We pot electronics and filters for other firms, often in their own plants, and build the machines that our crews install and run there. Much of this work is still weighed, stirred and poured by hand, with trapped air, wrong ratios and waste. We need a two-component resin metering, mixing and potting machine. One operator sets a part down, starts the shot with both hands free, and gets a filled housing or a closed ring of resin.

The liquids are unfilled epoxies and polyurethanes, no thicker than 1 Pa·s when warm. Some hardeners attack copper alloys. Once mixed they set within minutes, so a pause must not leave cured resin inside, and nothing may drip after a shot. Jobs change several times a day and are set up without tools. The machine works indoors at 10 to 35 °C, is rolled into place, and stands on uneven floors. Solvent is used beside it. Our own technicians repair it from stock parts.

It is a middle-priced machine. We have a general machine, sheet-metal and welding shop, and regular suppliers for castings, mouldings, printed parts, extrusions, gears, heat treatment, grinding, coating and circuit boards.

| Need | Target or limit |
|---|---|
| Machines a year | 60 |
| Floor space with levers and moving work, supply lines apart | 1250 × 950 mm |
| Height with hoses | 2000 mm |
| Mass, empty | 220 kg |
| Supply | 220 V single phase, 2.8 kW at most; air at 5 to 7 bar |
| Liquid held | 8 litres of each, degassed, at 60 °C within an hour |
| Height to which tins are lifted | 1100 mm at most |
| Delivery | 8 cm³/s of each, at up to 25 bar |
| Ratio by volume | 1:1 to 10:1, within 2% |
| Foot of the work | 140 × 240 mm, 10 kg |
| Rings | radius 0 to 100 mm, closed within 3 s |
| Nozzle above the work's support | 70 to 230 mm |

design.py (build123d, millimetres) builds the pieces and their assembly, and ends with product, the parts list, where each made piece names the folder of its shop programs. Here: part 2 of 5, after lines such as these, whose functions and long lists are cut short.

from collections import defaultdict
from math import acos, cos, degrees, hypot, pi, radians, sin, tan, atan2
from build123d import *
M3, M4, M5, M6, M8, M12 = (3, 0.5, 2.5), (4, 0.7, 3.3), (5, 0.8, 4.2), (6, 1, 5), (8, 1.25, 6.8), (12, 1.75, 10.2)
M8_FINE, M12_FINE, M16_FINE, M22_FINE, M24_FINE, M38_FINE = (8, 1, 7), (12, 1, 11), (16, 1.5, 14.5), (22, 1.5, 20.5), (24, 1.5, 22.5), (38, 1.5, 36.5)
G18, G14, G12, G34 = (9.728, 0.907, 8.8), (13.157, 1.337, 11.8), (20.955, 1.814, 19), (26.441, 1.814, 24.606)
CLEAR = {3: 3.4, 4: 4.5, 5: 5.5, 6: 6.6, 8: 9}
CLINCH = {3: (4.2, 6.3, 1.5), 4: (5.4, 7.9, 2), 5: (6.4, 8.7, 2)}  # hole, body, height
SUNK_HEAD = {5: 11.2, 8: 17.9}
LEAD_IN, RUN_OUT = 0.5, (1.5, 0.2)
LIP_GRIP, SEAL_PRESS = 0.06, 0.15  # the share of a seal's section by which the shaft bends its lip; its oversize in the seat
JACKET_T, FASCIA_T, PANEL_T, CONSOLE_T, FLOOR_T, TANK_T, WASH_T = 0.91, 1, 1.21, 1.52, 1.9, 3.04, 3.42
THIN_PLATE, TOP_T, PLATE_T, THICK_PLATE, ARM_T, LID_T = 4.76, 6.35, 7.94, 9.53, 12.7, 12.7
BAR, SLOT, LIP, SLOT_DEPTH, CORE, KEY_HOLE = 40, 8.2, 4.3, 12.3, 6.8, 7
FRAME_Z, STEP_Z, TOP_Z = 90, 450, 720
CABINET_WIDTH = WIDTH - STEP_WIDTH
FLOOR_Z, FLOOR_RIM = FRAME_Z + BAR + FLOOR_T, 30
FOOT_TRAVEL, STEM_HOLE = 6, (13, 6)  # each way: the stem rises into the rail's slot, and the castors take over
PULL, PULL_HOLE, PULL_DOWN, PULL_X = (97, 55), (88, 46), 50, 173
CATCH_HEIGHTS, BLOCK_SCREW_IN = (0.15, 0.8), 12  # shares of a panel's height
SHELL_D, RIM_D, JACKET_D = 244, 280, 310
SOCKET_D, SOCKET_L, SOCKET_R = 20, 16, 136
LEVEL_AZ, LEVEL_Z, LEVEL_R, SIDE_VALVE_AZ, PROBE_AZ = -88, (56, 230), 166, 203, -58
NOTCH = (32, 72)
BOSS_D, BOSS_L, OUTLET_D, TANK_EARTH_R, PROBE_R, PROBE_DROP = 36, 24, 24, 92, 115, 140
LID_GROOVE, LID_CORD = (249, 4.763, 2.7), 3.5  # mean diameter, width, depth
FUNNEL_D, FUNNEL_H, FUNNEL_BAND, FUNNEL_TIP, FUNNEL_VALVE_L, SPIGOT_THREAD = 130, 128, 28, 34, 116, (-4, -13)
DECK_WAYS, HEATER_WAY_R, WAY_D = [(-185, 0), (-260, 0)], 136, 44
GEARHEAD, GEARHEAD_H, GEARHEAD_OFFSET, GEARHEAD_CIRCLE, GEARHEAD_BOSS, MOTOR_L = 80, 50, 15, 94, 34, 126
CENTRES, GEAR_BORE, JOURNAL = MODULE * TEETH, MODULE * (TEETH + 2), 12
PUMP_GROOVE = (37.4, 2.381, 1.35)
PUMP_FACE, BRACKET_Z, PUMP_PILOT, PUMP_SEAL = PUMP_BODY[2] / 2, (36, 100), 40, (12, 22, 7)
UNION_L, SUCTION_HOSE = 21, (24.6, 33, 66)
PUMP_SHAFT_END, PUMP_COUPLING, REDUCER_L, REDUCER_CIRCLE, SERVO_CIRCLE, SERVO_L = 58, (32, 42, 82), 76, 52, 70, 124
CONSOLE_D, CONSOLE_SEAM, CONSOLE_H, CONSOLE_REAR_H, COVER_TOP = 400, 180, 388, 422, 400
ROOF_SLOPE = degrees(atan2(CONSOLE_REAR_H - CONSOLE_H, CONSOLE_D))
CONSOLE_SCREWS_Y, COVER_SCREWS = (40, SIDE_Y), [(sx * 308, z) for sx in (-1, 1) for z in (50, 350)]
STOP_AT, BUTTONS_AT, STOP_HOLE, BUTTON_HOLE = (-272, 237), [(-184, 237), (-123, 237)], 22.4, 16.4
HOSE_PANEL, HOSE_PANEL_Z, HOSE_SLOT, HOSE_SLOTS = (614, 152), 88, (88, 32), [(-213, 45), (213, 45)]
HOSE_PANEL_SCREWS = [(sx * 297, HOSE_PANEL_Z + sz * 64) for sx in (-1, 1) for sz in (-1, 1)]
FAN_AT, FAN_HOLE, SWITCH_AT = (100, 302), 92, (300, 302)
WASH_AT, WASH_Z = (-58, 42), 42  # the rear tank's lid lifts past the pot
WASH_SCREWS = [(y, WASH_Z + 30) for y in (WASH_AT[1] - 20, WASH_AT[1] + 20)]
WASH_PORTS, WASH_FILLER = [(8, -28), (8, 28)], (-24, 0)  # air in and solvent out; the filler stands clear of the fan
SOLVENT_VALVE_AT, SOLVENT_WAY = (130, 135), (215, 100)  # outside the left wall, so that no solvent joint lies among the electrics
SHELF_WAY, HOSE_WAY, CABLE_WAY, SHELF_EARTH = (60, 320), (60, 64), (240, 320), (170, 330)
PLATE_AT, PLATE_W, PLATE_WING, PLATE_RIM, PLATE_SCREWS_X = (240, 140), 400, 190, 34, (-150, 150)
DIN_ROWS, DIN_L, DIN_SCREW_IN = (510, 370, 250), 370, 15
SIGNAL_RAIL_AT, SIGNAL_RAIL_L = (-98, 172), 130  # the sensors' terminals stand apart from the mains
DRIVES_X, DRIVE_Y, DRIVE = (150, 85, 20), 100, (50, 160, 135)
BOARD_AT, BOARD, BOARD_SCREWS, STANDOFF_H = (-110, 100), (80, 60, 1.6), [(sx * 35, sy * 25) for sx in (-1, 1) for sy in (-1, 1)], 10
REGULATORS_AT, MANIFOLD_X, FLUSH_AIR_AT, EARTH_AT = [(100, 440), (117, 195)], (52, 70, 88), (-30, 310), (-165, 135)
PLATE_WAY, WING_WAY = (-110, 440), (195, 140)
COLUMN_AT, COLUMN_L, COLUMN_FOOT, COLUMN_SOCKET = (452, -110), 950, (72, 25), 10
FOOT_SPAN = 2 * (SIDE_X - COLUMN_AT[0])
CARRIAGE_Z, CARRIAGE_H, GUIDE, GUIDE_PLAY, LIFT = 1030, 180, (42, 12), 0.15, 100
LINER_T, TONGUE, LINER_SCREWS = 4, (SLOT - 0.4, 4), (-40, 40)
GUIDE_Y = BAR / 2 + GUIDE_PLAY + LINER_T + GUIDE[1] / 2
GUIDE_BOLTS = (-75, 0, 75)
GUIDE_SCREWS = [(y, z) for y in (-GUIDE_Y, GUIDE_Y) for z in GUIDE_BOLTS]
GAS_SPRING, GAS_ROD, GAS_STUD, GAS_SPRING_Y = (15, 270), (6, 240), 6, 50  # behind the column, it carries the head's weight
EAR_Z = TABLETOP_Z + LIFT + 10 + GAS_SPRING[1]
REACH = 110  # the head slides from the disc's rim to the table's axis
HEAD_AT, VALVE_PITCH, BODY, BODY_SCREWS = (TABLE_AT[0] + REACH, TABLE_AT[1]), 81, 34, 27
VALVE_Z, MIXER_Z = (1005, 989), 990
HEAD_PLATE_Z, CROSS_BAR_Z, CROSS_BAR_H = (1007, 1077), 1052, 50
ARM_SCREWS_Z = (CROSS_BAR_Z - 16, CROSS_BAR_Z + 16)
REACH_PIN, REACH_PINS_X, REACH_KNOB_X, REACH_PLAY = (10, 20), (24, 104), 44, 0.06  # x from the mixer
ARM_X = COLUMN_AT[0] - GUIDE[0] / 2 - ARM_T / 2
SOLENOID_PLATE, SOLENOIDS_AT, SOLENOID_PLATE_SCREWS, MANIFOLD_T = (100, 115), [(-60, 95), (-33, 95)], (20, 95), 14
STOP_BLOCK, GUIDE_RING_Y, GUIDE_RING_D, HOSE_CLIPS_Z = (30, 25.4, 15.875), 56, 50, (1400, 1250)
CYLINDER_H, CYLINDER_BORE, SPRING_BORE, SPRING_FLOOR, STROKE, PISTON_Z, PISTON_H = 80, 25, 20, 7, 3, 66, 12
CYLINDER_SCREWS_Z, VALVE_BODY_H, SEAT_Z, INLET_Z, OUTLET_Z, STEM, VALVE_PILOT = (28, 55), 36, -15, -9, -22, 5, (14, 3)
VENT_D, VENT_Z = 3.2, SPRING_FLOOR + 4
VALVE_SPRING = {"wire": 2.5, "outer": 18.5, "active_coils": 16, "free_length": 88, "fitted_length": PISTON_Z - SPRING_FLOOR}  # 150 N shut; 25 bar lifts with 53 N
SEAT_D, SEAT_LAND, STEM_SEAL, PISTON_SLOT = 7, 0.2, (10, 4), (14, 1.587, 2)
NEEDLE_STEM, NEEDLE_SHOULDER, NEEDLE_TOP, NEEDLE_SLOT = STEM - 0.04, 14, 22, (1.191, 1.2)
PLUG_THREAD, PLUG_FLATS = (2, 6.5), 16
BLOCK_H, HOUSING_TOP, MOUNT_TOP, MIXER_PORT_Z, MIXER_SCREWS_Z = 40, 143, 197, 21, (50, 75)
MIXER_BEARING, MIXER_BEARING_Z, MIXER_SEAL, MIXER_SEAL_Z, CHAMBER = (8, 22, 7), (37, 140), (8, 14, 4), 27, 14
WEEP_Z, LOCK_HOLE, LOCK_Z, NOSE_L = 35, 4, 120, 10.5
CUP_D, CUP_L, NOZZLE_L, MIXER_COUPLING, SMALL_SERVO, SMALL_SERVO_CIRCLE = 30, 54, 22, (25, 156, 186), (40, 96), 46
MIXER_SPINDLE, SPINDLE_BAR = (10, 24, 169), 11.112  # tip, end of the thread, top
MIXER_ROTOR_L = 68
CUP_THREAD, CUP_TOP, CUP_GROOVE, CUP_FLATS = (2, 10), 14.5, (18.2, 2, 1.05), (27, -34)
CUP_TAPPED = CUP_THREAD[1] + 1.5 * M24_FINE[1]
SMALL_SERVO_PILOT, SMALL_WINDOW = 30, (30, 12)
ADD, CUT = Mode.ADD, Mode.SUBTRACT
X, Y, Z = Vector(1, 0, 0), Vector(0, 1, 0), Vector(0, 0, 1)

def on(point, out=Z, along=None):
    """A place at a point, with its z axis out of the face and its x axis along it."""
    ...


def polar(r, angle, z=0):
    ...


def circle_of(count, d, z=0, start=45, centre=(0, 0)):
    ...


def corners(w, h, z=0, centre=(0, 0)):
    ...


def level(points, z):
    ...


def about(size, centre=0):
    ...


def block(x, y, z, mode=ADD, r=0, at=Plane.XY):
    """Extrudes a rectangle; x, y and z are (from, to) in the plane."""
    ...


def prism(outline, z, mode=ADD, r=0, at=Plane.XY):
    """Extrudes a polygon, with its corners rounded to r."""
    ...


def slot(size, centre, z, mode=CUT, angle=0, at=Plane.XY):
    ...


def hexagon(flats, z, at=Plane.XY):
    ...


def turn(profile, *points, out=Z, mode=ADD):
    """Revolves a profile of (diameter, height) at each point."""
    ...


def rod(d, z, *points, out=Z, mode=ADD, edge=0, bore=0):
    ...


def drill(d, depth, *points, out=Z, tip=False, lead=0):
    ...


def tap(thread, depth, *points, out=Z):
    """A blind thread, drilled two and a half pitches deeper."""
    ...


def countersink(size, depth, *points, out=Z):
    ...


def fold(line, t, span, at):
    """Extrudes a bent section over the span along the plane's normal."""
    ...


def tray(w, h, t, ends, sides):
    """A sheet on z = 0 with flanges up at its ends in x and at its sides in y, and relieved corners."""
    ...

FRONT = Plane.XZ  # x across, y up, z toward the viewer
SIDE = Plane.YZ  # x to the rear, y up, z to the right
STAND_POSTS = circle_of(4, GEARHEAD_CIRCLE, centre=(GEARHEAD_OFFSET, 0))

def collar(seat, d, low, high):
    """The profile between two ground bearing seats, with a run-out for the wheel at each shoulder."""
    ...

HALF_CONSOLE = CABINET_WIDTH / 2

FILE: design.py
def make_hose_panel():
    with BuildPart() as p:
        block(about(HOSE_PANEL[0]), about(HOSE_PANEL[1], HOSE_PANEL_Z), (0, CONSOLE_T), r=2, at=FRONT)
        for centre in HOSE_SLOTS:
            slot(HOSE_SLOT, centre, (0, CONSOLE_T), at=FRONT)
        rod(CLEAR[3], (0, CONSOLE_T), *[(x, 0, z) for x, z in HOSE_PANEL_SCREWS], out=-Y, mode=CUT)
    return p.part


def console_wall(side):
    """A side wall on x = 0, with flanges inward at its foot and its rear edge."""
    t, slope, inward = CONSOLE_T, tan(radians(ROOF_SLOPE)), -side
    rear, roof = CONSOLE_D - t, CONSOLE_H - t * hypot(1, slope)
    outline = [(t, 2 * t), (rear - 2 * t, 2 * t), (rear - 2 * t, COVER_TOP), (rear, COVER_TOP), (rear, roof + slope * rear - 2 * t), (rear - 2 * t, roof + slope * (rear - 2 * t)), (3 * t, roof + slope * 3 * t), (t, roof - t)]
    prism(outline, sorted((0, inward * t)), at=SIDE)
    fold([(0, 20), (0, 0), (inward * 32, 0)][::inward], t, (-rear + 3 * t, -3 * t), FRONT)
    fold([(inward * 24, rear), (0, rear), (0, rear - 20)][::inward], t, (3 * t, COVER_TOP - 2 * t), Plane.XY)
    drill(CLEAR[6], t, (inward * BAR / 2, CONSOLE_SCREWS_Y[0], t))
    drill(CLEAR[8], t, (inward * BAR / 2, CONSOLE_SCREWS_Y[1], t))
    drill(CLINCH[4][0], t, *[(x - side * HALF_CONSOLE, rear, z) for x, z in COVER_SCREWS if x * side > 0], out=Y)


def make_console_left_wall():
    with BuildPart() as p:
        console_wall(-1)
        block(about(FAN_HOLE, FAN_AT[0]), about(FAN_HOLE, FAN_AT[1]), (0, CONSOLE_T), CUT, at=SIDE)
        drill(STOP_HOLE, CONSOLE_T, (0, *SWITCH_AT), out=-X)
        drill(WAY_D / 2, CONSOLE_T, (0, *SOLVENT_WAY), out=-X)
        drill(CLINCH[3][0], CONSOLE_T, *[(0, y, z) for y, z in solenoid_screws([SOLVENT_VALVE_AT])], out=-X)
        drill(CLINCH[5][0], CONSOLE_T, *[(0, y, z) for y, z in WASH_SCREWS], out=-X)
    return p.part


def make_console_right_wall():
    with BuildPart() as p:
        console_wall(1)
        for i in range(6):  # air inlet, on the side away from the solvent
            slot((120, 5), (CONSOLE_D / 2, FAN_AT[1] - 35 + 14 * i), (-CONSOLE_T, 0), at=SIDE)
    return p.part


SHELF = (CABINET_WIDTH - 2 * CONSOLE_T, CONSOLE_D - 10)


def make_console_shelf():
    """Parts the instruments from the hoses below; it lies flanges down"""
    with BuildPart() as p:
        tray(*SHELF, CONSOLE_T, 16, 16)
        for d, (x, y) in ((WAY_D * 1.5, SHELF_WAY), (M5[0], SHELF_EARTH)):
            drill(d, CONSOLE_T, (x, CONSOLE_T + SHELF[1] / 2 - y, CONSOLE_T))
    return p.part


def make_console_cover():
    """The rear cover"""
    with BuildPart() as p:
        block(about(CABINET_WIDTH), (1, COVER_TOP - 0.5), (0, CONSOLE_T), r=2, at=FRONT)
        rod(CLEAR[4], (0, CONSOLE_T), *[(x, 0, z) for x, z in COVER_SCREWS], out=-Y, mode=CUT)
    return p.part


def make_wash_bracket():
    with BuildPart() as p:
        fold([(2 * WASH_AT[0] + 20, WASH_Z - WASH_T), (0, WASH_Z - WASH_T), (0, WASH_SCREWS[0][1] + 14)], WASH_T, about(76, -WASH_AT[1]), FRONT)
        drill(CLEAR[5], WASH_T, *[(0, y, z) for y, z in WASH_SCREWS], out=X)
        drill(CLEAR[6], WASH_T, (*WASH_AT, WASH_Z))
    return p.part


# ---------------------------------------------------------------- electrical plate

PLATE_H = TOP_Z - FLOOR_Z
DIN_SCREWS = [(x, y) for y in DIN_ROWS for x in about(DIN_L - 2 * DIN_SCREW_IN)] + [(x, SIGNAL_RAIL_AT[1]) for x in about(SIGNAL_RAIL_L - 2 * DIN_SCREW_IN, SIGNAL_RAIL_AT[0])]
DRIVE_SCREWS = [(x, DRIVE_Y + s * (DRIVE[1] / 2 - 5)) for x in DRIVES_X for s in (-1, 1)]
REGULATOR_SCREWS = [(x + s * 32, y) for x, y in REGULATORS_AT for s in (-1, 1)]
BOARD_POSTS = [(BOARD_AT[0] + x, BOARD_AT[1] + y) for x, y in BOARD_SCREWS]


def solenoid_screws(points):
    return [(x + s * 7.5, y) for x, y in points for s in (-1, 1)]


def make_electrical_plate():
    """Its wing parts the electrics from the pumps."""
    t, half = FLOOR_T, PLATE_W / 2
    with BuildPart() as p:
        fold([(PLATE_H, -PLATE_RIM), (PLATE_H, 0), (0, 0), (0, -PLATE_RIM)], t, (-half, half - 3 * t), SIDE)
        fold([(0, -t), (half, -t), (half, PLATE_WING)], t, (3 * t - PLATE_H, -3 * t), FRONT)
        drill(CLEAR[5], t, *[(x, 0, -BAR / 2) for x in PLATE_SCREWS_X], out=-Y)
        drill(CLINCH[5][0], t, *[(x, PLATE_H, -BAR / 2) for x in PLATE_SCREWS_X], out=Y)
        drill(CLINCH[4][0], t, *level(DIN_SCREWS + DRIVE_SCREWS + REGULATOR_SCREWS, 0))
        drill(CLINCH[3][0], t, *level(BOARD_POSTS + solenoid_screws([FLUSH_AIR_AT]), 0))
        drill(5, t, (*EARTH_AT, 0))
        drill(WAY_D, t, (*PLATE_WAY, 0))
        drill(WAY_D * 1.5, t, (half, *WING_WAY), out=X)
    return p.part


def make_valve_board():
    with BuildPart() as p:
        block(about(BOARD[0]), about(BOARD[1]), (0, BOARD[2]))
        drill(3.2, BOARD[2], *level(BOARD_SCREWS, BOARD[2]))
    return p.part


# ---------------------------------------------------------------- column and carriage


def make_column_foot():
    side, high = COLUMN_FOOT
    with BuildPart() as p:
        block(about(side), about(side), (0, high), r=4)
        block(about(BAR + 0.3), about(BAR + 0.3), (high - COLUMN_SOCKET, high), CUT, r=2.6)
        drill(CLEAR[6], high, *corners(FOOT_SPAN, FOOT_SPAN, high))
        countersink(8, high - COLUMN_SOCKET, (0, 0, 0), out=-Z)
    return p.part


def make_hose_guide():
    """On the column's top: the hoses rise through one eye and fall through the other"""
    with BuildPart() as p:
        slot((2 * GUIDE_RING_Y + 64, 64), (0, 0), (0, THIN_PLATE), ADD, 90)
        drill(GUIDE_RING_D, THIN_PLATE, (0, -GUIDE_RING_Y, THIN_PLATE), (0, GUIDE_RING_Y, THIN_PLATE))
        drill(CLEAR[8], THIN_PLATE, (0, 0, THIN_PLATE))
    return p.part


def make_stop_block():
    """Ends the head's way down, behind the column"""
    with BuildPart() as p:
        block(about(STOP_BLOCK[0]), about(STOP_BLOCK[1]), (0, STOP_BLOCK[2]))
        drill(CLEAR[6], STOP_BLOCK[2], (0, 0, STOP_BLOCK[2]))
    return p.part


def make_solenoid_plate():
    with BuildPart() as p:
        block((BAR / 2 - SOLENOID_PLATE[0], BAR / 2), (0, SOLENOID_PLATE[1]), (0, THIN_PLATE), r=3)
        drill(CLEAR[6], THIN_PLATE, *[(0, y, THIN_PLATE) for y in SOLENOID_PLATE_SCREWS])
        drill(M3[0], THIN_PLATE, *level(solenoid_screws(SOLENOIDS_AT), THIN_PLATE))
    return p.part


def make_guide_block():
    with BuildPart() as p:
        block(about(GUIDE[0]), about(CARRIAGE_H), about(GUIDE[1]))
        drill(CLEAR[6], GUIDE[0], *[(GUIDE[0] / 2, y, 0) for y in GUIDE_BOLTS], out=X)
        drill(CLEAR[4], GUIDE[1], *[(0, y, GUIDE[1] / 2) for y in LINER_SCREWS])
    return p.part


def make_guide_liner():
    """It slides on the column's face, with its tongue in the slot; the arm and the cheek hold its edges"""
    with BuildPart() as p:
        block(about(GUIDE[0]), about(CARRIAGE_H), (0, LINER_T))
        block(about(TONGUE[0]), about(CARRIAGE_H), (LINER_T, LINER_T + TONGUE[1]))
        drill(M4[0], LINER_T + TONGUE[1], *[(0, y, 0) for y in LINER_SCREWS], out=-Z)
    return p.part


CHEEK_HALF = GUIDE_Y + GUIDE[1] / 2 + 2
CROSS_BAR_Y = HEAD_AT[1] + BODY / 2 + THICK_PLATE
ARM_END = CROSS_BAR_Y + ARM_T - COLUMN_AT[1]


def make_clamp_cheek():
    """Its ear stands on the gas spring."""
    half, ear, tip = CARRIAGE_H / 2, EAR_Z - CARRIAGE_Z, GAS_SPRING_Y + 10
    with BuildPart() as p:
        prism([(-CHEEK_HALF, -half), (CHEEK_HALF, -half), (CHEEK_HALF, ear), (tip, ear), (tip, half), (-CHEEK_HALF, half)], (0, THICK_PLATE), r=3)
        drill(CLEAR[6], THICK_PLATE, *level(GUIDE_SCREWS, THICK_PLATE))
        drill(M8[0], THICK_PLATE, (0, 0, THICK_PLATE))
        drill(M6[0], half - ear, (GAS_SPRING_Y, half, THICK_PLATE / 2), out=Y)
    return p.part


def make_head_arm():
    half, (low, high) = CARRIAGE_H / 2, about(CROSS_BAR_H, CROSS_BAR_Z - CARRIAGE_Z)
    with BuildPart() as p:
        prism([(CHEEK_HALF, -half), (CHEEK_HALF, half), (-CHEEK_HALF, half), (-CHEEK_HALF - 12, high), (ARM_END, high), (ARM_END, low), (-CHEEK_HALF, -half)], about(ARM_T), r=3)
        drill(M6[0], ARM_T, *level(GUIDE_SCREWS, ARM_T / 2))
        tap(M6, 15, *[(ARM_END, z - CARRIAGE_Z, 0) for z in ARM_SCREWS_Z], out=-X)
    return p.part


REACH_SLOT = (REACH_PINS_X[1] - REACH_PINS_X[0] + REACH + REACH_PIN[0], REACH_PIN[0] + REACH_PLAY)
REACH_SLOT_X = (sum(REACH_PINS_X) - REACH) / 2


def make_cross_bar():
    """Behind the head plate, whose two pins run in its slot and stop at its ends"""
    arm = ARM_X - HEAD_AT[0]
    with BuildPart() as p:
        block((-VALVE_PITCH - BODY / 2, arm + 8), about(CROSS_BAR_H), (0, ARM_T), r=3)
        slot(REACH_SLOT, (REACH_SLOT_X, 0), (0, ARM_T))
        drill(CLEAR[6], ARM_T, *[(arm, z - CROSS_BAR_Z, ARM_T) for z in ARM_SCREWS_Z])
    return p.part


HEAD_SCREWS = [(s * VALVE_PITCH, z0 + z) for s, z0 in zip((-1, 1), VALVE_Z) for z in CYLINDER_SCREWS_Z] + [(0, MIXER_Z + z) for z in MIXER_SCREWS_Z]


def make_head_plate():
    t = THICK_PLATE
    with BuildPart() as p:
        block((-VALVE_PITCH - BODY / 2, REACH_PINS_X[1] + REACH_PIN[0]), [z - CROSS_BAR_Z for z in HEAD_PLATE_Z], (0, t), r=3)
        countersink(5, t, *[(x, z - CROSS_BAR_Z, 0) for x, z in HEAD_SCREWS], out=-Z)
        drill(REACH_PIN[0], t, *[(x, 0, t) for x in REACH_PINS_X])
        drill(M8[0], t, (REACH_KNOB_X, 0, t))
        drill(VENT_D, t, (-VALVE_PITCH, VALVE_Z[0] + VENT_Z - CROSS_BAR_Z, t))  # lets the left cylinder breathe
    return p.part


# ---------------------------------------------------------------- suck-back valves


def body_corners(z):
    return corners(BODY_SCREWS, BODY_SCREWS, z)


def make_valve_cylinder():
    with BuildPart() as p:
        block(about(BODY), about(BODY), (0, CYLINDER_H))
        drill(CYLINDER_BORE, CYLINDER_H - PISTON_Z + STROKE, (0, 0, CYLINDER_H), lead=LEAD_IN)
        drill(SPRING_BORE, CYLINDER_H - SPRING_FLOOR, (0, 0, CYLINDER_H))
        drill(VALVE_PILOT[0], VALVE_PILOT[1] + 0.2, (0, 0, 0), out=-Z, lead=LEAD_IN)
        drill(STEM + 1, SPRING_FLOOR, (0, 0, 0), out=-Z)
        tap(M3, 8, *body_corners(CYLINDER_H))
        tap(M3, 10, *body_corners(0), out=-Z)
        drill(M5[0], BODY / 2 - 8, *[(0, BODY / 2, z) for z in CYLINDER_SCREWS_Z], out=Y)
        drill(VENT_D, BODY / 2 - 8, (0, BODY / 2, VENT_Z), out=Y)  # vent and weep hole
    return p.part


def make_valve_cap():
    with BuildPart() as p:
        block(about(BODY), about(BODY), (0, TOP_T))
        rod(30.5, (0, 1.15), mode=CUT)  # seat of the O-ring
        drill(G18[0], TOP_T, (0, 0, TOP_T))
        drill(CLEAR[3], TOP_T, *body_corners(TOP_T))
    return p.part


def make_valve_body():
    (pilot, high), low, side = VALVE_PILOT, -VALVE_BODY_H, BODY / 2
    with BuildPart() as p:
        block(about(BODY), about(BODY), (low, 0))
        turn([(0, 0), (pilot - 0.04, 0), (pilot - 0.04, high - 0.4), (pilot - 0.84, high), (0, high)])
        drill(*STEM_SEAL, (0, 0, high))
        drill(STEM, VALVE_BODY_H, (0, 0, low), out=-Z)
        drill(SEAT_D, VALVE_BODY_H - 5.5, (0, 0, low), out=-Z, tip=True)  # its point leads the needle into the guide
        drill(M12_FINE[2], VALVE_BODY_H + SEAT_Z - SEAT_LAND, (0, 0, low), out=-Z)
        drill(SEAT_D, 1, (0, 0, SEAT_Z - SEAT_LAND), out=-Z, lead=SEAT_LAND)  # a narrow seat, lapped in with its needle
        drill(M12_FINE[0], 8, (0, 0, low), out=-Z)
        drill(CLEAR[3], VALVE_BODY_H, *body_corners(0))
        for way, z in ((Y, INLET_Z), (X, OUTLET_Z), (-X, OUTLET_Z)):
            tap(G18, 6.5, way * side + Z * z, out=way)
            drill(4, side - 2, way * side + Z * z, out=way)
    return p.part


def make_valve_needle():
    """The long cone under its thread opens the stem seal without cutting it."""
    stem, relief = NEEDLE_STEM, 2.3
    with BuildPart() as p:
        turn([(0, SEAT_Z - 4), (8, SEAT_Z - 4), (9, SEAT_Z - 3.5), (9, SEAT_Z - 1), (stem, SEAT_Z + (SEAT_D - stem) / 2), (stem, NEEDLE_SHOULDER - 2), (4, NEEDLE_SHOULDER), (relief, NEEDLE_SHOULDER), (relief, NEEDLE_SHOULDER + 1.5),
              (M3[0], NEEDLE_SHOULDER + 1.5), (M3[0], NEEDLE_TOP - 0.4), (M3[0] - 0.8, NEEDLE_TOP), (0, NEEDLE_TOP)])
        block(about(NEEDLE_SLOT[0]), about(10), (SEAT_Z - 4, SEAT_Z - 4 + NEEDLE_SLOT[1]), CUT)  # screwdriver slot
    return p.part


def make_valve_piston():
    d, top, mid = CYLINDER_BORE - 0.1, PISTON_Z + PISTON_H, PISTON_Z + PISTON_H / 2
    with BuildPart() as p:
        turn([(0, NEEDLE_SHOULDER), (11, NEEDLE_SHOULDER), (12, NEEDLE_SHOULDER + 0.5), (12, PISTON_Z), (d - 0.6, PISTON_Z), (d, PISTON_Z + 0.3), (d, mid - 1.325), (21.6, mid - 1.325), (21.6, mid + 1.325), (d, mid + 1.325), (d, top - 0.5), (d - 1, top), (0, top)])
        tap(M3, 9, (0, 0, NEEDLE_SHOULDER), out=-Z)
        slot(PISTON_SLOT[:2], (0, 0), (top - PISTON_SLOT[2], top))  # a screwdriver holds it here, through the cap's port
    return p.part


def make_valve_spring():
    """The room that the fitted coil takes."""
    with BuildPart() as p:
        rod(VALVE_SPRING["outer"], (0, VALVE_SPRING["fitted_length"]), bore=VALVE_SPRING["outer"] - 2 * VALVE_SPRING["wire"])
    return p.part


def make_valve_plug():
    """Closes the chamber under the poppet; its flats take a spanner."""
    root, tip = PLUG_THREAD
    with BuildPart() as p:
        turn([(0, -22), (4, -22), (6, -12), (6, -10), (12, -7), (17, -7), (18, -6.5), (18, 0), (10.4, 0), (10.4, root), (M12_FINE[0], root), (M12_FINE[0], tip - 0.7), (10.6, tip), (0, tip)])
        for s in (-1, 1):
            block(about(20), sorted((s * PLUG_FLATS / 2, s * 10)), (-7, 0), CUT)
    return p.part


# ---------------------------------------------------------------- dynamic mixer


def make_mixer_block():
    """Pressure holds the seal against a shoulder; what passes it runs out of the weep holes, under the bearing."""
    seat, side, shoulder = MIXER_BEARING_Z[0], BODY / 2, MIXER_SEAL_Z + MIXER_SEAL[2]
    with BuildPart() as p:
        block(about(BODY), about(BODY), (0, BLOCK_H))
        drill(MIXER_BEARING[1], BLOCK_H - seat, (0, 0, BLOCK_H), lead=LEAD_IN)
        drill(16, seat - shoulder - 2, (0, 0, seat))
        drill(MIXER_BEARING[0] + 0.4, BLOCK_H, (0, 0, BLOCK_H))
        drill(MIXER_SEAL[1], shoulder, (0, 0, 0), out=-Z)
        drill(CHAMBER + 1, MIXER_SEAL_Z - LEAD_IN, (0, 0, 0), out=-Z, tip=True)  # its point leads the seal in
        drill(M24_FINE[2], CUP_TOP + 0.1, (0, 0, 0), out=-Z)
        drill(M24_FINE[0], CUP_TAPPED, (0, 0, 0), out=-Z)
        drill(CLEAR[3], BLOCK_H, *body_corners(BLOCK_H))
        for way in (X, -X, -Y):  # resin, hardener and flush
            drill(G18[0], 6.5, way * side + Z * MIXER_PORT_Z, out=way)
            drill(G18[2], side - 4, way * side + Z * MIXER_PORT_Z, out=way)
        for way in (X, -X):
            drill(VENT_D, side - 6, way * side + Z * WEEP_Z, out=way)
    return p.part


def make_mixer_housing():
    """The bearings stand half out of it, and centre the block and the motor mount."""
    low, high = MIXER_BEARING_Z
    with BuildPart() as p:
        block(about(BODY), about(BODY), (BLOCK_H, HOUSING_TOP))
        drill(16, HOUSING_TOP - BLOCK_H, (0, 0, HOUSING_TOP))
        drill(MIXER_BEARING[1], low + MIXER_BEARING[2] + 0.1 - BLOCK_H, (0, 0, BLOCK_H), out=-Z, lead=LEAD_IN)
        drill(MIXER_BEARING[1], HOUSING_TOP - high + 0.4, (0, 0, HOUSING_TOP), lead=LEAD_IN)
        tap(M3, 11, *body_corners(BLOCK_H), out=-Z)
        tap(M3, 10, *body_corners(HOUSING_TOP)[1::2])
        drill(M5[0], BODY / 2 - 6, *[(0, BODY / 2, z) for z in MIXER_SCREWS_Z], out=Y)
        drill(CLEAR[LOCK_HOLE], BODY, (0, BODY / 2, LOCK_Z), out=Y)  # a pin through here holds the spindle while the rotor is changed
    return p.part


def make_motor_mount():
    floor = MIXER_COUPLING[1] - 3
    with BuildPart() as p:
        block(about(SMALL_SERVO[0] + 2), about(SMALL_SERVO[0] + 2), (HOUSING_TOP, MOUNT_TOP))
        drill(SMALL_SERVO_PILOT, MOUNT_TOP - floor, (0, 0, MOUNT_TOP), lead=LEAD_IN)
        drill(16, MOUNT_TOP - HOUSING_TOP, (0, 0, MOUNT_TOP))
        drill(MIXER_BEARING[1], MIXER_BEARING_Z[1] + MIXER_BEARING[2] + 0.4 - HOUSING_TOP, (0, 0, HOUSING_TOP), out=-Z, lead=LEAD_IN)
        drill(CLEAR[3], MOUNT_TOP - HOUSING_TOP, *body_corners(MOUNT_TOP)[1::2])
        drill(6, 22, *body_corners(MOUNT_TOP)[1::2])
        tap(M4, 10, *circle_of(2, SMALL_SERVO_CIRCLE, MOUNT_TOP))
        slot(SMALL_WINDOW, (0, sum(MIXER_COUPLING[1:]) / 2), (10, SMALL_SERVO[0] / 2 + 1), angle=90, at=FRONT)  # window to the set screws
    return p.part


def make_mixer_spindle():
    (tip, root, top), d, low, high = MIXER_SPINDLE, MIXER_BEARING[0], MIXER_BEARING_Z[0] + MIXER_BEARING[2], MIXER_BEARING_Z[1]
    with BuildPart() as p:
        turn([(0, tip), (4.6, tip), (M6[0], tip + 0.7), (M6[0], root - 2), (4.6, root - 2), (4.6, root), (d - 1, root), (d, root + 1), *collar(d, SPINDLE_BAR, low, high), (d, top - 0.5), (d - 1, top), (0, top)])
        block(about(10), (-10, 0.5 - d / 2), (top - 12, top), CUT)  # flat for the set screw
        rod(LOCK_HOLE, about(20), (0, 0, LOCK_Z), out=Y, mode=CUT)
    return p.part


def make_mixer_cup():
    """Its O-ring lies in a groove in its rim, and keeps the resin from the thread."""
    (root, tip), (mean, wide, deep), (flats, flats_top) = CUP_THREAD, CUP_GROOVE, CUP_FLATS
    with BuildPart() as p:
        turn([(0, -CUP_L - NOZZLE_L), (5, -CUP_L - NOZZLE_L), (9, -CUP_L - 4), (CUP_D - 8, -CUP_L), (CUP_D, 8 - CUP_L), (CUP_D, -0.5), (CUP_D - 1, 0), (21.8, 0), (21.8, root),
              (M24_FINE[0], root), (M24_FINE[0], tip - 1), (22, tip), (22, CUP_TOP), (0, CUP_TOP)])
        drill(CHAMBER, CUP_L + CUP_TOP - 8, (0, 0, CUP_TOP), tip=True)
        drill(3, NOZZLE_L + 8, (0, 0, -CUP_L - NOZZLE_L), out=-Z)
        rod(mean + wide, (CUP_TOP - deep, CUP_TOP), bore=mean - wide, mode=CUT)
        for s in (-1, 1):  # flats for a spanner
            block(sorted((s * flats / 2, s * CUP_D)), about(CUP_D), (-CUP_L, flats_top), CUT)
    return p.part


# ---------------------------------------------------------------- standard parts

CAP_HEADS = {3: (5.5, 3, 2.5), 4: (7, 4, 3), 5: (8.5, 5, 4), 6: (10, 6, 5)}  # diameter, height, key
BUTTON_HEADS = {3: (5.7, 1.65, 2), 4: (7.6, 2.2, 2.5), 5: (9.5, 2.75, 3), 6: (10.5, 3.3, 4), 8: (14, 4.4, 5)}
O_RINGS = {"Stand O ring": (32.5, 2), "Piston O ring": (21.5, 2), "Cap O ring": (27.5, 1.5), "Cup O ring": (17, 1.5)}
GROMMETS = {"Hose grommet": (HOSE_SLOT, CONSOLE_T), "Shelf grommet": ((1.5 * WAY_D,) * 2, CONSOLE_T), "Wing grommet": ((1.5 * WAY_D,) * 2, FLOOR_T), "Small grommet": ((WAY_D,) * 2, FLOOR_T),
            "Floor grommet": ((WAY_D / 2,) * 2, FLOOR_T), "Wall grommet": ((WAY_D / 2,) * 2, CONSOLE_T), "Heater grommet": ((WAY_D / 2,) * 2, TOP_T), "Deck grommet": ((WAY_D,) * 2, TOP_T), "Tabletop grommet": ((1.5 * WAY_D,) * 2, TOP_T),
            "Guide grommet": ((GUIDE_RING_D,) * 2, THIN_PLATE)}
LOCK_WASHERS, TRAP_L, HOSE_END_L = {5: (5.3, 10, 0.6), 6: (6.1, 18, 1.4)}, 60, 40
NUTS, FOOT_WASHER = {4: (7, 3.2), 5: (8, 4.7), 6: (10, 5.2), 12: (18, 10.8)}, (13, 24, 2.5)


def shank(d, length):
    return [(0, -length), (d - 0.2 * d, -length), (d, 0.1 * d - length)]


def key_socket(flats, z):
    prism([tuple(polar(flats / 3 ** 0.5, 60 * i))[:2] for i in range(6)], z, CUT)


def make_cap_screw(d, length):
    head, high, key = CAP_HEADS[d]
    with BuildPart() as p:
        turn([*shank(d, length), (d, 0), (head, 0), (head, 0.9 * high), (0.9 * head, high), (0, high)])
        key_socket(key, (0.45 * high, high))
    return p.part


def make_button_screw(d, length):
    head, high, key = BUTTON_HEADS[d]
    with BuildPart() as p:
        turn([*shank(d, length), (d, 0), (head, 0), (head, 0.15 * high), (0.9 * head, 0.4 * high), (0.7 * head, 0.72 * high), (0.46 * head, high), (0, high)])
        key_socket(key, (0.4 * high, high))
    return p.part


def make_flanged_screw():
    with BuildPart() as p:
        turn([*shank(5, 16), (5, 0), (11.8, 0), (11.8, 0.9), (8.6, 1), (6.6, 2.1), (4.4, 2.75), (0, 2.75)])
        key_socket(3, (1.1, 2.75))
    return p.part


def make_sunk_screw(d, length):
    with BuildPart() as p:
        turn([*shank(d, length), (d, (d - SUNK_HEAD[d]) / 2), (SUNK_HEAD[d], 0), (0, 0)])
        key_socket(0.6 * d, (-0.44 * d, 0))
    return p.part


def make_set_screw(d, length):
    with BuildPart() as p:
        turn([*shank(d, length), (d, 0), (0, 0)])
        key_socket(d / 2, (-0.39 * length, 0))
    return p.part


def make_nut(d):
    with BuildPart() as p:
        hexagon(NUTS[d][0], (0, NUTS[d][1]))
        rod(d, (0, NUTS[d][1]), mode=CUT)
    return p.part


def make_lock_nut(d):
    flats, high = NUTS[d]
    with BuildPart() as p:
        hexagon(flats, (0, high))
        turn([(0, high), (0.94 * flats, high), (0.8 * flats, high + 0.3 * d), (0, high + 0.3 * d)])
        rod(d, (0, 2 * high), mode=CUT)
    return p.part


def make_wing_nut():
    with BuildPart() as p:
        turn([(0, 0), (12, 0), (9.6, 7.8), (0, 7.8)])
        for s in (-1, 1):
            prism([(s * 4, 3), (s * 6, 3), (s * 15, 11), (s * 15, 13.8), (s * 10.5, 15.6), (s * 4, 7.8)], about(2.4), at=FRONT)
        rod(6, (0, 8), mode=CUT)
    return p.part


def make_clinch_nut(d):
    hole, body, high = CLINCH[d]
    with BuildPart() as p:
        turn([(d, -0.9), (hole, -0.9), (hole, 0), (body, 0), (body, high), (d, high)])
    return p.part


def make_ring(bore, outside, width):
    """A bearing ring, seal, pin or standoff that stands on z = 0."""
    with BuildPart() as p:
        rod(outside, (0, width), bore=bore)
    return p.part


def make_pin(d, length):
    with BuildPart() as p:
        rod(d, (0, length), edge=d / 10)
    return p.part


def make_o_ring(bore, cord):
    with BuildPart() as p:
        Torus((bore + cord) / 2, cord / 2)
    return p.part


def make_lid_o_ring():
    """As it sits, stretched into its groove, so that it stays in the lifted lid."""
    with BuildPart() as p:
        Torus((LID_GROOVE[0] - LID_GROOVE[1] + LID_CORD) / 2, LID_CORD / 2)
    return p.part


def make_pump_o_ring():
    """As it lies in its oblong groove."""
    with BuildPart() as p:
        for x, way in ((0, 90), (CENTRES, -90)):
            with Locations(Location((x, 0, 0), (0, 0, way))):
                Torus(PUMP_GROOVE[0] / 2, 0.89, major_angle=180, align=None)
        rod(1.78, (0, CENTRES), *[(0, y, 0) for y in about(PUMP_GROOVE[0])], out=X)
    return p.part


def make_twin_seal(bore, outside, width):
    """Two lips back to back, as they stand free: one holds pressure in, the other holds air out under vacuum."""
    lip = bore - LIP_GRIP * (outside - bore)
    half = [(outside + SEAL_PRESS, 0), (outside - 2, 0), (outside - 2, 0.36 * width), (bore + 1.6, 0.36 * width), (bore + 1.6, 0.06 * width), (lip, 0.06 * width), (lip, 0.2 * width), (bore + 0.8, 0.42 * width)]
    with BuildPart() as p:
        turn([*half, *[(d, width - z) for d, z in half[::-1]]])
    return p.part


def make_t_nut():
    """A hammer nut; z = 0 is the profile's face and y runs along the slot."""
    with BuildPart() as p:
        block(about(16), about(7.8), (-LIP - 4, -LIP), r=1)
        rod(7.7, (-LIP, 3 - LIP))
        rod(M6[0], (-LIP - 4, 0), mode=CUT)
    return p.part


def make_slot_strip(length):
    half = [(5, 0.6), (5, 0), (4.05, 0), (4.05, -LIP - 0.05), (4.5, -LIP - 0.05), (3.8, -6), (3.3, -6), (3.3, -0.4)]
    with BuildPart() as p:
        prism([*half, *[(-x, y) for x, y in half[::-1]]], about(length), at=FRONT)
    return p.part


def make_ring_nut(d):
    with BuildPart() as p:
        hexagon(d + 5, (0, 5))
        rod(d, (0, 5), mode=CUT)
    return p.part

def make_cable_gland():
    with BuildPart() as p:
        turn([(0, -8), (16, -8), (16, 0), (15.2, 0), (15.2, 5.5), (21.2, 5.5), (21.2, 19), (15.2, 25), (0, 25)])
        hexagon(19, (0, 3.5))
        rod(11, (-8, 25), mode=CUT)
    return p.part


def make_grommet(size, t):
    with BuildPart() as p:
        for grow, z, mode in ((7, (-t - 1.5, -t), ADD), (0, (-t, 0), ADD), (9, (0, 2.5), ADD), (-5, (-t - 2, 3), CUT)):
            if size[0] > size[1]:
                slot((size[0] + grow, size[1] + grow), (0, 0), z, mode)
            else:
                rod(size[0] + grow, z, mode=mode)
    return p.part


def barbs(width, span, t):
    """Two spring tongues that catch behind a cut-out of that span in a sheet t thick."""
    for s in (-1, 1):
        edge = span / 2
        block(about(width + 2), sorted((s * (edge - 2.4), s * edge)), (-t - 8, -t + 0.6), CUT)
        prism([(s * (edge - 1.2), -t - 8.5), (s * (edge - 0.2), -t - 8.5), (s * (edge + 0.6), -t - 0.05), (s * (edge - 0.2), -t - 0.05), (s * (edge - 0.2), -t + 0.3), (s * (edge - 1.2), -t + 0.3)], about(width), at=SIDE)


def make_levelling_foot():
    with BuildPart() as p:
        turn([(0, 0), (56, 0), (56, 4), (44, 10), (18, 15), (M12[0], 15), (M12[0], FRAME_Z + FOOT_TRAVEL), (0, FRAME_Z + FOOT_TRAVEL)])
        hexagon(17, (15, 23))
    return p.part


def make_castor_fork():
    with BuildPart() as p:
        rod(M12[0], (-12, 0))
        hexagon(19, (0, 5))
        rod(42, (5, 17), edge=2)
        prism([(-17, 15), (17, 15), (28, 50), (24, 57), (14, 57), (-17, 22)], about(27), at=FRONT)
        block((-20, 30), about(23), (19, 60), CUT)
        rod(6, about(27), (20, 0, 50), out=Y)
    return p.part


def make_castor_wheel():
    with BuildPart() as p:
        rod(50, about(21), (20, 0, 50), out=Y, edge=3, bore=6.1)
    return p.part


def make_magnetic_catch():
    with BuildPart() as p:
        block((-9, 7), about(40), (0, 6))
        block((6, BAR / 2 - PANEL_T - 4), about(40), (5, 17))
        drill(CLEAR[6], 6, (0, 0, 6))
    return p.part


def make_catch_magnet():
    with BuildPart() as p:
        block((BAR / 2 - PANEL_T - 4, BAR / 2 - PANEL_T), about(36), (6, 16))
    return p.part


BLOCK_THREAD = [(BAR / 2 - PANEL_T - depth, 0, BLOCK_SCREW_IN) for depth in (0, 11)]


def make_panel_block():
    with BuildPart() as p:
        block((-9, 7), about(24), (0, 6))
        block((6, BAR / 2 - PANEL_T), about(24), (5, 19))
        drill(CLEAR[6], 6, (0, 0, 6))
        drill(M5[0], 11, BLOCK_THREAD[0], out=X)
    return p.part


def make_recessed_pull():
    w, h = PULL_HOLE[0] - 0.4, PULL_HOLE[1] - 0.4
    with BuildPart() as p:
        block(about(PULL[0]), about(PULL[1]), (0, 2), r=3)
        block(about(w), about(h), (-14, 0), r=2)
        block(about(w - 14), about(h - 10), (-12.5, 2), CUT, r=3)
        block(about(w - 14), (4, h / 2 - 5), (-1, 1))
        block(about(w - 30), (-11, -7), (-12.5, -4), r=1.5)
        barbs(20, PULL_HOLE[1], PANEL_T)
    return p.part


def make_pedal():
    with BuildPart() as p:
        prism([(-50, 0), (50, 0), (50, 30), (-50, 40)], about(66), r=4, at=SIDE)
        block(about(70), about(104), (6, 8), CUT)
        block(about(60), about(94), (6, 8))
    return p.part


# ---------------------------------------------------------------- valves and fittings; z = 0 is the port's face


def nipple(thread, depth, flats, high):
    rod(thread[0], (-depth, 0))
    hexagon(flats, (0, high))


def stem_bore(seat):
    drill(STEM_BORE[0], STEM_BORE[1], seat.position, out=Plane(seat).z_dir)


def ball_body(d, z, angle):
    """The belly of a ball valve, with its stem toward -y."""
    rod(d, z, edge=2)
    rod(d / 2, (0, d / 2 + 6), (0, 0, sum(z) / 2), out=-Y)
    stem_bore(stem_of(d, z, angle))


def stem_of(d, z, angle):
    return on((0, -d / 2 - 6, sum(z) / 2), -Y) * Rot(0, 0, angle)


# Diameter and span of the belly, and the angle of the lever
LID_BALL, SIDE_BALL, FUNNEL_BALL, OUTLET_BALL, COCK_BALL = (22, (10, 44), 0), (28, (44, 82), -16), (30, (74, 106), 180), (40, (14, 52), 90), (16, (7, 29), 180)
STEM_BORE, LEVEL_STEM = (5, 4), Pos(0, 0, LEVEL_R - SOCKET_R + 13)


def make_lever(length, wide=12):
    """With the stem that it turns, and its nut."""
    with BuildPart() as p:
        rod(wide, (0, 3))
        block((0, 0.3 * length), about(0.7 * wide), (0, 2))
        slot((0.8 * length, wide), (0.6 * length, 0), (0, 5), ADD)
        rod(STEM_BORE[0] - 0.06, (0.1 - STEM_BORE[1], 0))
        hexagon(7, (3, 6))
    return p.part


def make_lid_valve():
    with BuildPart() as p:
        nipple(G14, 9, 19, 10)
        ball_body(*LID_BALL)
        hexagon(17, (44, 51))
        rod(14, (51, 67), edge=1)
        rod(13, (0, 22), (0, 0, 59), out=X, edge=1)
        rod(6, (-9, 61), mode=CUT)
        rod(5, (0, 22), (0, 0, 59), out=X, mode=CUT)
    return p.part


def make_valve_riser():
    with BuildPart() as p:
        nipple(G14, 9, 17, 30)
        drill(G14[0], 11, (0, 0, 30))
        rod(7, (-9, 30), mode=CUT)
    return p.part


def make_side_valve():
    with BuildPart() as p:
        nipple(G14, 10, 19, 8)
        turn([(0, 8), (22, 8), *[(d, 12 + 4 * i + e) for i in range(7) for d, e in ((26, 0), (22, 2))], (22, 44), (0, 44)])
        ball_body(*SIDE_BALL)
        hexagon(19, (82, 94))
        turn([(0, 94), (8, 94), (8, 104), (9, 104), (7, 112), (8, 112), (6.5, 122), (0, 122)])
        rod(5, (-10, 46), mode=CUT)
    return p.part


def make_funnel_valve():
    with BuildPart() as p:
        nipple(G12, 9, 24, 10)
        rod(21, (10, FUNNEL_BALL[1][0]))
        ball_body(*FUNNEL_BALL)
        hexagon(26, (FUNNEL_BALL[1][1], FUNNEL_VALVE_L))
        drill(G12[0], 15, (0, 0, FUNNEL_VALVE_L))
        rod(14, (-9, FUNNEL_BALL[1][0]), mode=CUT)
    return p.part


def make_outlet_valve():
    with BuildPart() as p:
        nipple(G34, 14, 36, 14)
        ball_body(*OUTLET_BALL)
        hexagon(32, (52, 62))
        drill(G34[0], 15, (0, 0, 62))
        rod(20, (-14, 62), mode=CUT)
    return p.part


STRAINER_LEG = Vector(0, 0, 24), (Z - X).normalized()


def make_strainer():
    with BuildPart() as p:
        nipple(G34, 13, 32, 10)
        rod(34, (10, 56), edge=2)
        rod(26, (0, 48), STRAINER_LEG[0], out=STRAINER_LEG[1], edge=2)
        rod(13, (48, 60), STRAINER_LEG[0], out=STRAINER_LEG[1], edge=1)  # takes the relief valve's return
        turn([(0, 56), (25, 56), (25, 83), (23, 86), (0, 86)])
        rod(19, (-13, 86), mode=CUT)
    return p.part


def make_hose_tail():
    """Its union nut frees the pump, which then slides out sideways; drawn as one body"""
    with BuildPart() as p:
        nipple(G12, 10, 27, 8)
        rod(24, (8, 10))
        hexagon(32, (10, UNION_L))
        turn([(0, UNION_L), (25, UNION_L), (25, UNION_L + 27), (23, UNION_L + 30), (0, UNION_L + 30)])
        rod(15, (-10, UNION_L + 30), mode=CUT)
    return p.part


def make_hose_clamp():
    with BuildPart() as p:
        rod(35, about(12))
        block(about(20), (-26, -16), about(12), r=2)
        rod(33, about(12), mode=CUT)
    return p.part


def make_branch_tee():
    with BuildPart() as p:
        nipple(G14, 9, 17, 6)
        block(about(38), about(18), (6, 25), r=2)
        for way in (X, -X):
            drill(G14[0], 11, way * 19 + Z * 16, out=way)
        rod(7, (-9, 16), mode=CUT)
        rod(8, about(38), (0, 0, 16), out=X, mode=CUT)
    return p.part


def make_pressure_transmitter():
    with BuildPart() as p:
        nipple(G14, 9, 21, 8)
        rod(21, (8, 48), edge=1)
        rod(14, (48, 66), edge=1)
    return p.part


def make_line_relief_valve():
    with BuildPart() as p:
        nipple(G14, 9, 19, 6)
        block(about(20), about(20), (6, 38), r=2)
        rod(18, (0, 46), (0, 0, 22), out=Y, edge=2)
        hexagon(17, (38, 52))
        drill(G14[0], 11, (0, 0, 52))
        rod(7, (-9, 52), mode=CUT)
    return p.part


HOSE_LEADS = [Vector(0, 0, 30), Vector(0, 0, 18)]


def make_hose_end():
    """The cuff of a heated hose, where the leads of its heater and its probe come out."""
    with BuildPart() as p:
        nipple(G14, 9, 17, 8)
        rod(22, (8, HOSE_END_L), edge=2)
        rod(8, (0, 15), *HOSE_LEADS, out=-Y)
        rod(6, (-9, HOSE_END_L), mode=CUT)
    return p.part


def make_level_cock():
    with BuildPart() as p:
        nipple(G14, 10, 17, 6)
        reach = LEVEL_R - SOCKET_R
        rod(14, (6, reach + 13))
        rod(19, (-10, 14), (0, 0, reach), out=Y, edge=1.5)
        stem_bore(LEVEL_STEM)
        rod(6, (-10, reach), mode=CUT)
        rod(8, (-3, 14), (0, 0, reach), out=Y, mode=CUT)
    return p.part


def make_tank_gauge():
    with BuildPart() as p:
        nipple(G14, 9, 17, 8)
        rod(13.5, (8, 168))
        hexagon(17, (140, 160))
        rod(54, about(24), (0, 0, 192), out=-Y, edge=2)
        drill(46, 2, (0, -12, 192), out=-Y)
    return p.part


def make_tank_relief_valve():
    with BuildPart() as p:
        nipple(G14, 9, 17, 8)
        turn([(0, 8), (16, 8), (16, 36), (11, 40), (5, 40), (5, 46), (13, 46), (13, 50), (0, 50)])
    return p.part


def make_float_switch():
    with BuildPart() as p:
        nipple(G14, 14, 19, 6)
        rod(8, (6, 182))
        rod(28, (150, 176), edge=5)
    return p.part


def make_probe_gland():
    with BuildPart() as p:
        nipple(G14, 10, 17, 7)
        turn([(0, 7), (13, 7), (13, 20), (8, 24), (8, 30), (0, 30)])
        rod(4, (-10, 30), mode=CUT)
    return p.part


def make_temperature_probe():
    """Bent down between the wall and the paddle, so that it stays in the liquid"""
    with BuildPart() as p:
        with BuildLine(SIDE):
            FilletPolyline((0, 36), (0, PROBE_R - SOCKET_R), (-PROBE_DROP, PROBE_R - SOCKET_R), radius=8)
        with BuildSketch(Plane.XY.offset(36)):
            Circle(2)
        sweep()
    return p.part


def make_sight_cap():
    with BuildPart() as p:
        rod(52, (-10, 9), edge=1.5)
        block(about(74), about(7), (-2, 7), r=3)
        rod(M38_FINE[0], (-10, 5), mode=CUT)
        rod(31, (5, 9), mode=CUT)
    return p.part


def make_swing_bolt():
    with BuildPart() as p:
        rod(14, about(7), out=Y)
        rod(M6[0], (0, 45))
        rod(6.2, about(7), out=Y, mode=CUT)
    return p.part


def make_wrap(bore, outside, z):
    """A mat that is wrapped round the shell, open at the level gauge."""
    with BuildPart() as p:
        rod(outside, z, bore=bore)
        block((0, JACKET_D), about(NOTCH[0] + 4), z, CUT, at=Plane.XY.rotated((0, 0, LEVEL_AZ)))
    return p.part


def make_pump_heater():
    with BuildPart() as p:
        block(about(50, CENTRES / 2), about(56), (0, 2), r=3)
        block(about(20, CENTRES / 2), (-26, -6), (2, 8), r=2)
    return p.part


def make_wash_tank():
    with BuildPart() as p:
        turn([(0, -10), (M6[0], -10), (M6[0], 0), (84, 0), (100, 10), (100, 150), (108, 150), (108, 162), (80, 172), (0, 176)])
        turn([(0, 2), (83, 2), (97, 11), (97, 160), (0, 160)], mode=CUT)
        rod(14, (165, 190), *level(WASH_PORTS, 0), edge=1)
        rod(21, (176, 186), (*WASH_PORTS[0], 0), edge=1)  # slide valve, which shuts the air off and vents the pot
        rod(30, (165, 182), (*WASH_FILLER, 0))
        rod(38, (182, 196), (*WASH_FILLER, 0), edge=2)
    return p.part


def make_tube_fitting():
    with BuildPart() as p:
        nipple(G18, 5.5, 13, 7)
        turn([(0, 7), (11, 7), (11, 15), (8, 15), (8, 16.5), (11, 16.5), (11, 18), (0, 18)])
        rod(4, (-5.5, 18), mode=CUT)
    return p.part


ELBOW_END = (0, -17, 11)


def make_tube_elbow():
    with BuildPart() as p:
        nipple(G18, 5.5, 13, 4)
        rod(11, (4, ELBOW_END[2] + 5), edge=1)
        rod(10, (0, -ELBOW_END[1]), (0, 0, ELBOW_END[2]), out=-Y, edge=1)
        rod(4, (-5.5, ELBOW_END[2] + 2), mode=CUT)
        rod(3.6, (0, -ELBOW_END[1]), (0, 0, ELBOW_END[2]), out=-Y, mode=CUT)
    return p.part


def make_bleed_screw():
    with BuildPart() as p:
        nipple(G18, 5, 13, 6)
        turn([(0, 6), (9, 6), (9, 12), (15, 12), (15, 22), (11, 26), (0, 26)])
    return p.part


def make_port_plug():
    with BuildPart() as p:
        rod(G18[0], (-5.5, 0))
        key_socket(5, (-3, 0))
    return p.part


def make_inlet_cock():
    """Its hose nipple points along x."""
    with BuildPart() as p:
        nipple(G18, 5.5, 13, 7)
        ball_body(*COCK_BALL)
        rod(14, (29, 45), edge=1)
        rod(12, (0, 22), (0, 0, 37), out=X, edge=1)
        rod(5, (-5.5, 39), mode=CUT)
        rod(4, (0, 22), (0, 0, 37), out=X, mode=CUT)
    return p.part


CHECK_VALVE_END = (0, -17, 19)


def check_nose():
    """It fills the port, so that its mouth lies at the chamber's wall, where the flush sweeps it."""
    rod(G18[2] - 0.1, (-NOSE_L, 0))


def make_nose_elbow():
    """The hardener's has a check valve in its nose. The resin's is open, so that needle A sucks the thread back as it shuts."""
    high = CHECK_VALVE_END[2]
    with BuildPart() as p:
        nipple(G18, 5.5, 13, 12)
        check_nose()
        rod(11, (12, high + 5), edge=1)
        rod(10, (0, -CHECK_VALVE_END[1]), (0, 0, high), out=-Y, edge=1)
        rod(4, (-NOSE_L, high + 2), mode=CUT)
        rod(3.6, (0, -CHECK_VALVE_END[1]), (0, 0, high), out=-Y, mode=CUT)
    return p.part


def make_flush_valve():
    """Two check valves, for air and for solvent."""
    with BuildPart() as p:
        nipple(G18, 5.5, 13, 6)
        check_nose()
        block(about(28), (-7, 9), (6, 21), r=2)
        rod(12, (9, 40), (-7.5, 0, 13.5), (7.5, 0, 13.5), out=Y, edge=1)
    return p.part


def make_mixer_rotor():
    (tip, root, top), d = MIXER_SPINDLE, CHAMBER - 0.8
    with BuildPart() as p:
        rod(5, (root - MIXER_ROTOR_L, tip - 4))
        rod(10, (tip - 4, root), edge=1)
        for k in range(6):
            with Locations(Location((0, 0, tip - 14 - 7 * k), (0, 0, 90 * k)) * Rot(35, 0, 0)):
                Cylinder(d / 2, 1.4)
        drill(M6[0], root - tip + 1, (0, 0, root))
    return p.part


def make_hose_clip():
    with BuildPart() as p:
        block(about(18), (-9, 26), (0, 6), r=3)
        block(about(10), (12, 26), (6, 14))
        rod(52, (12, 26), (0, 0, GUIDE_RING_Y - BAR / 2), out=Y, bore=46)
        drill(CLEAR[6], 6, (0, 0, 6))
    return p.part


def make_clamp_lever():
    with BuildPart() as p:
        turn([(0, 0), (6.4, 0), (M8[0], 0.8), (M8[0], 25), (14, 25), (14, 33), (19, 35), (17, 50), (0, 52)])
        prism([(0, 38), (58, 44), (64, 46), (64, 52), (56, 52), (0, 49)], about(10), at=FRONT)
    return p.part


def make_reach_knob():
    with BuildPart() as p:
        turn([*shank(M8[0], 25), (M8[0], 0), (18, 0), (16, 10), (32, 13), (32, 20), (27, 22), (0, 22)])
        rod(10, (10, 22), *circle_of(6, 37), mode=CUT)
    return p.part


def make_gas_spring_rod():
    with BuildPart() as p:
        rod(GAS_ROD[0], (-GAS_STUD, GAS_ROD[1]), edge=LEAD_IN)
        hexagon(10, (0, 4))
    return p.part


def make_gas_spring_tube():
    d, length = GAS_SPRING
    with BuildPart() as p:
        rod(d, (0, length), edge=1.5)
        rod(M6[0], (length, length + GAS_STUD))
        drill(GAS_ROD[0] + 0.06, length - 20, (0, 0, 0), out=-Z)
    return p.part


# ---------------------------------------------------------------- motors, reducers and couplings

STAND_SET_SCREWS, PUMP_SET_SCREWS, MIXER_SET_SCREWS = (7, 29), (9, 31), (6, 23)


def make_coupling(size, bores, screws, thread):
    """A jaw coupling on z = 0, with a set screw toward -y in each hub."""
    d, length = size[0], size[2] - size[1]
    with BuildPart() as p:
        rod(d, (0, length), edge=0.6)
        for k in range(6):
            with Locations(Location((0, 0, length / 2 + (2 if k % 2 else -2)), (0, 0, 60 * k)) * Pos(d / 2, 0, 0)):
                Box(3, d / 2, 1.5, mode=CUT)
        drill(bores[0], length / 2, (0, 0, 0), out=-Z)
        drill(bores[1], length / 2, (0, 0, length))
        drill(thread[0], d / 2, *[(0, -d / 2, z) for z in screws], out=-Y)
    return p.part


def gearhead():
    block(about(GEARHEAD, GEARHEAD_OFFSET), about(GEARHEAD), (0, GEARHEAD_H - 0.6), r=7)
    block(about(GEARHEAD - 1.2, GEARHEAD_OFFSET), about(GEARHEAD - 1.2), (GEARHEAD_H - 0.6, GEARHEAD_H), r=7)
    block(about(GEARHEAD, GEARHEAD_OFFSET), about(GEARHEAD), (GEARHEAD_H, GEARHEAD_H + 8), r=7)
    rod(GEARHEAD_BOSS - 0.04, (-4, 0))
    rod(CLEAR[5], (0, GEARHEAD_H + 8), *STAND_POSTS, mode=CUT)
    turn([(0, -4), (10.06, -4), (10.06, 11.9), (30.4, 11.9), (30.4, 20.1), (10.06, 20.1), (10.06, 30.5), (0, 30.5)], mode=CUT)


FAN_COVER_Z = (GEARHEAD_H + MOTOR_L - 42, GEARHEAD_H + MOTOR_L)


def motor_shell(z, flats):
    c = flats / 2 - 19
    prism([(GEARHEAD_OFFSET + x, y) for x, y in ((flats / 2, -c), (flats / 2, c), (c, flats / 2), (-c, flats / 2), (-flats / 2, c), (-flats / 2, -c), (-c, -flats / 2), (c, -flats / 2))], z, r=6)


def make_induction_gear_motor():
    with BuildPart() as p:
        gearhead()
        motor_shell((GEARHEAD_H + 8, FAN_COVER_Z[0]), 76)
        block((GEARHEAD_OFFSET + GEARHEAD / 2, GEARHEAD_OFFSET + GEARHEAD / 2 + 24), about(40), (2, 46), r=4)  # terminal box
        rod(12, (0, 46), (GEARHEAD_OFFSET, 0, 100), out=X, edge=1)
        rod(7, (0, 39), (GEARHEAD_OFFSET, 0, 92), out=-Y)
    return p.part


def make_fan_cover():
    with BuildPart() as p:
        motor_shell(FAN_COVER_Z, 78)
        for k in range(7):
            slot((56 - 2 * (k - 3) ** 2, 4), (GEARHEAD_OFFSET + 8 * (k - 3), 0), (FAN_COVER_Z[1] - 3, FAN_COVER_Z[1]), angle=90)
        rod(5, (0, 40.5), (GEARHEAD_OFFSET, 0, FAN_COVER_Z[0] + 14), out=-Y)
    return p.part


def make_brushless_gear_motor():
    with BuildPart() as p:
        gearhead()
        low = GEARHEAD_H + 8
        turn([(0, low), (57, low), (57, 120), (60, 120), (60, 132), (57, 132), (57, 196), (46, 212), (0, 212)], (GEARHEAD_OFFSET, 0, 0))
        rod(12, (0, 38), (GEARHEAD_OFFSET, 0, 100), out=X, edge=1)
    return p.part


def make_gearhead_shaft():
    with BuildPart() as p:
        rod(10, (-31, 30))
        rod(30, (12, 20))
        block(about(12), (-6, -4.5), (-31, -8), CUT)
    return p.part


def make_reducer_case():
    with BuildPart() as p:
        rod(PUMP_PILOT - 0.03, (-3, 0))
        rod(60, (0, 46), edge=1)
        block(about(60), about(60), (46, REDUCER_L), r=4)
        turn([(0, -3), (17.06, -3), (17.06, 21.9), (43, 21.9), (43, 38.1), (20, 38.1), (20, 43.9), (30.06, 43.9), (30.06, 70.1), (20, 70.1), (20, REDUCER_L - 3.5), (50.04, REDUCER_L - 3.5), (50.04, REDUCER_L), (0, REDUCER_L)], mode=CUT)
        drill(M5[0], 12, *circle_of(4, REDUCER_CIRCLE), out=-Z)
        drill(M5[0], 12, *circle_of(4, SERVO_CIRCLE, REDUCER_L))
    return p.part


def make_reducer_output():
    with BuildPart() as p:
        turn([(0, -35), (13, -35), (14, -34.5), (14, -4), (17, -4), (17, 22), (42, 22), (42, 38), (9.6, 38), (9.6, 25), (0, 25)])
        block(about(14), (6, 8), (-35, -12), CUT)
    return p.part


def make_reducer_input():
    with BuildPart() as p:
        turn([(0, 26), (9, 26), (9, 44), (30, 44), (30, 70), (14, 70), (14, 45.5), (0, 45.5)])
        block(about(5), (0, 9.3), (45.5, 70), CUT)  # keyway
    return p.part


def servo_case(side, z, circle, notch):
    block(about(side), about(side), z, r=3)
    for k in range(4):
        block((circle / 2 - notch / 2, side), about(side), z, CUT, at=Plane.XY.rotated((0, 0, 45 + 90 * k)))


SERVO_PLUGS = [(0, 42, 76), (0, 40, SERVO_L - 14)]  # motor and encoder


def make_pump_servo():
    with BuildPart() as p:
        servo_case(60, (8, SERVO_L - 28), SERVO_CIRCLE, 12)
        rod(56, (SERVO_L - 28, SERVO_L), edge=3)  # encoder
        block(about(60), about(60), (0, 8), r=4)
        rod(50, (-3, 0))
        for x, y, z in SERVO_PLUGS:
            block(about(18), (24, y), about(18, z), r=2)
        drill(CLEAR[5], 8, *circle_of(4, SERVO_CIRCLE, 8))
        turn([(0, -3), (14.06, -3), (14.06, 17.9), (33, 17.9), (33, 82.1), (14.06, 82.1), (14.06, 104), (0, 104)], mode=CUT)
    return p.part
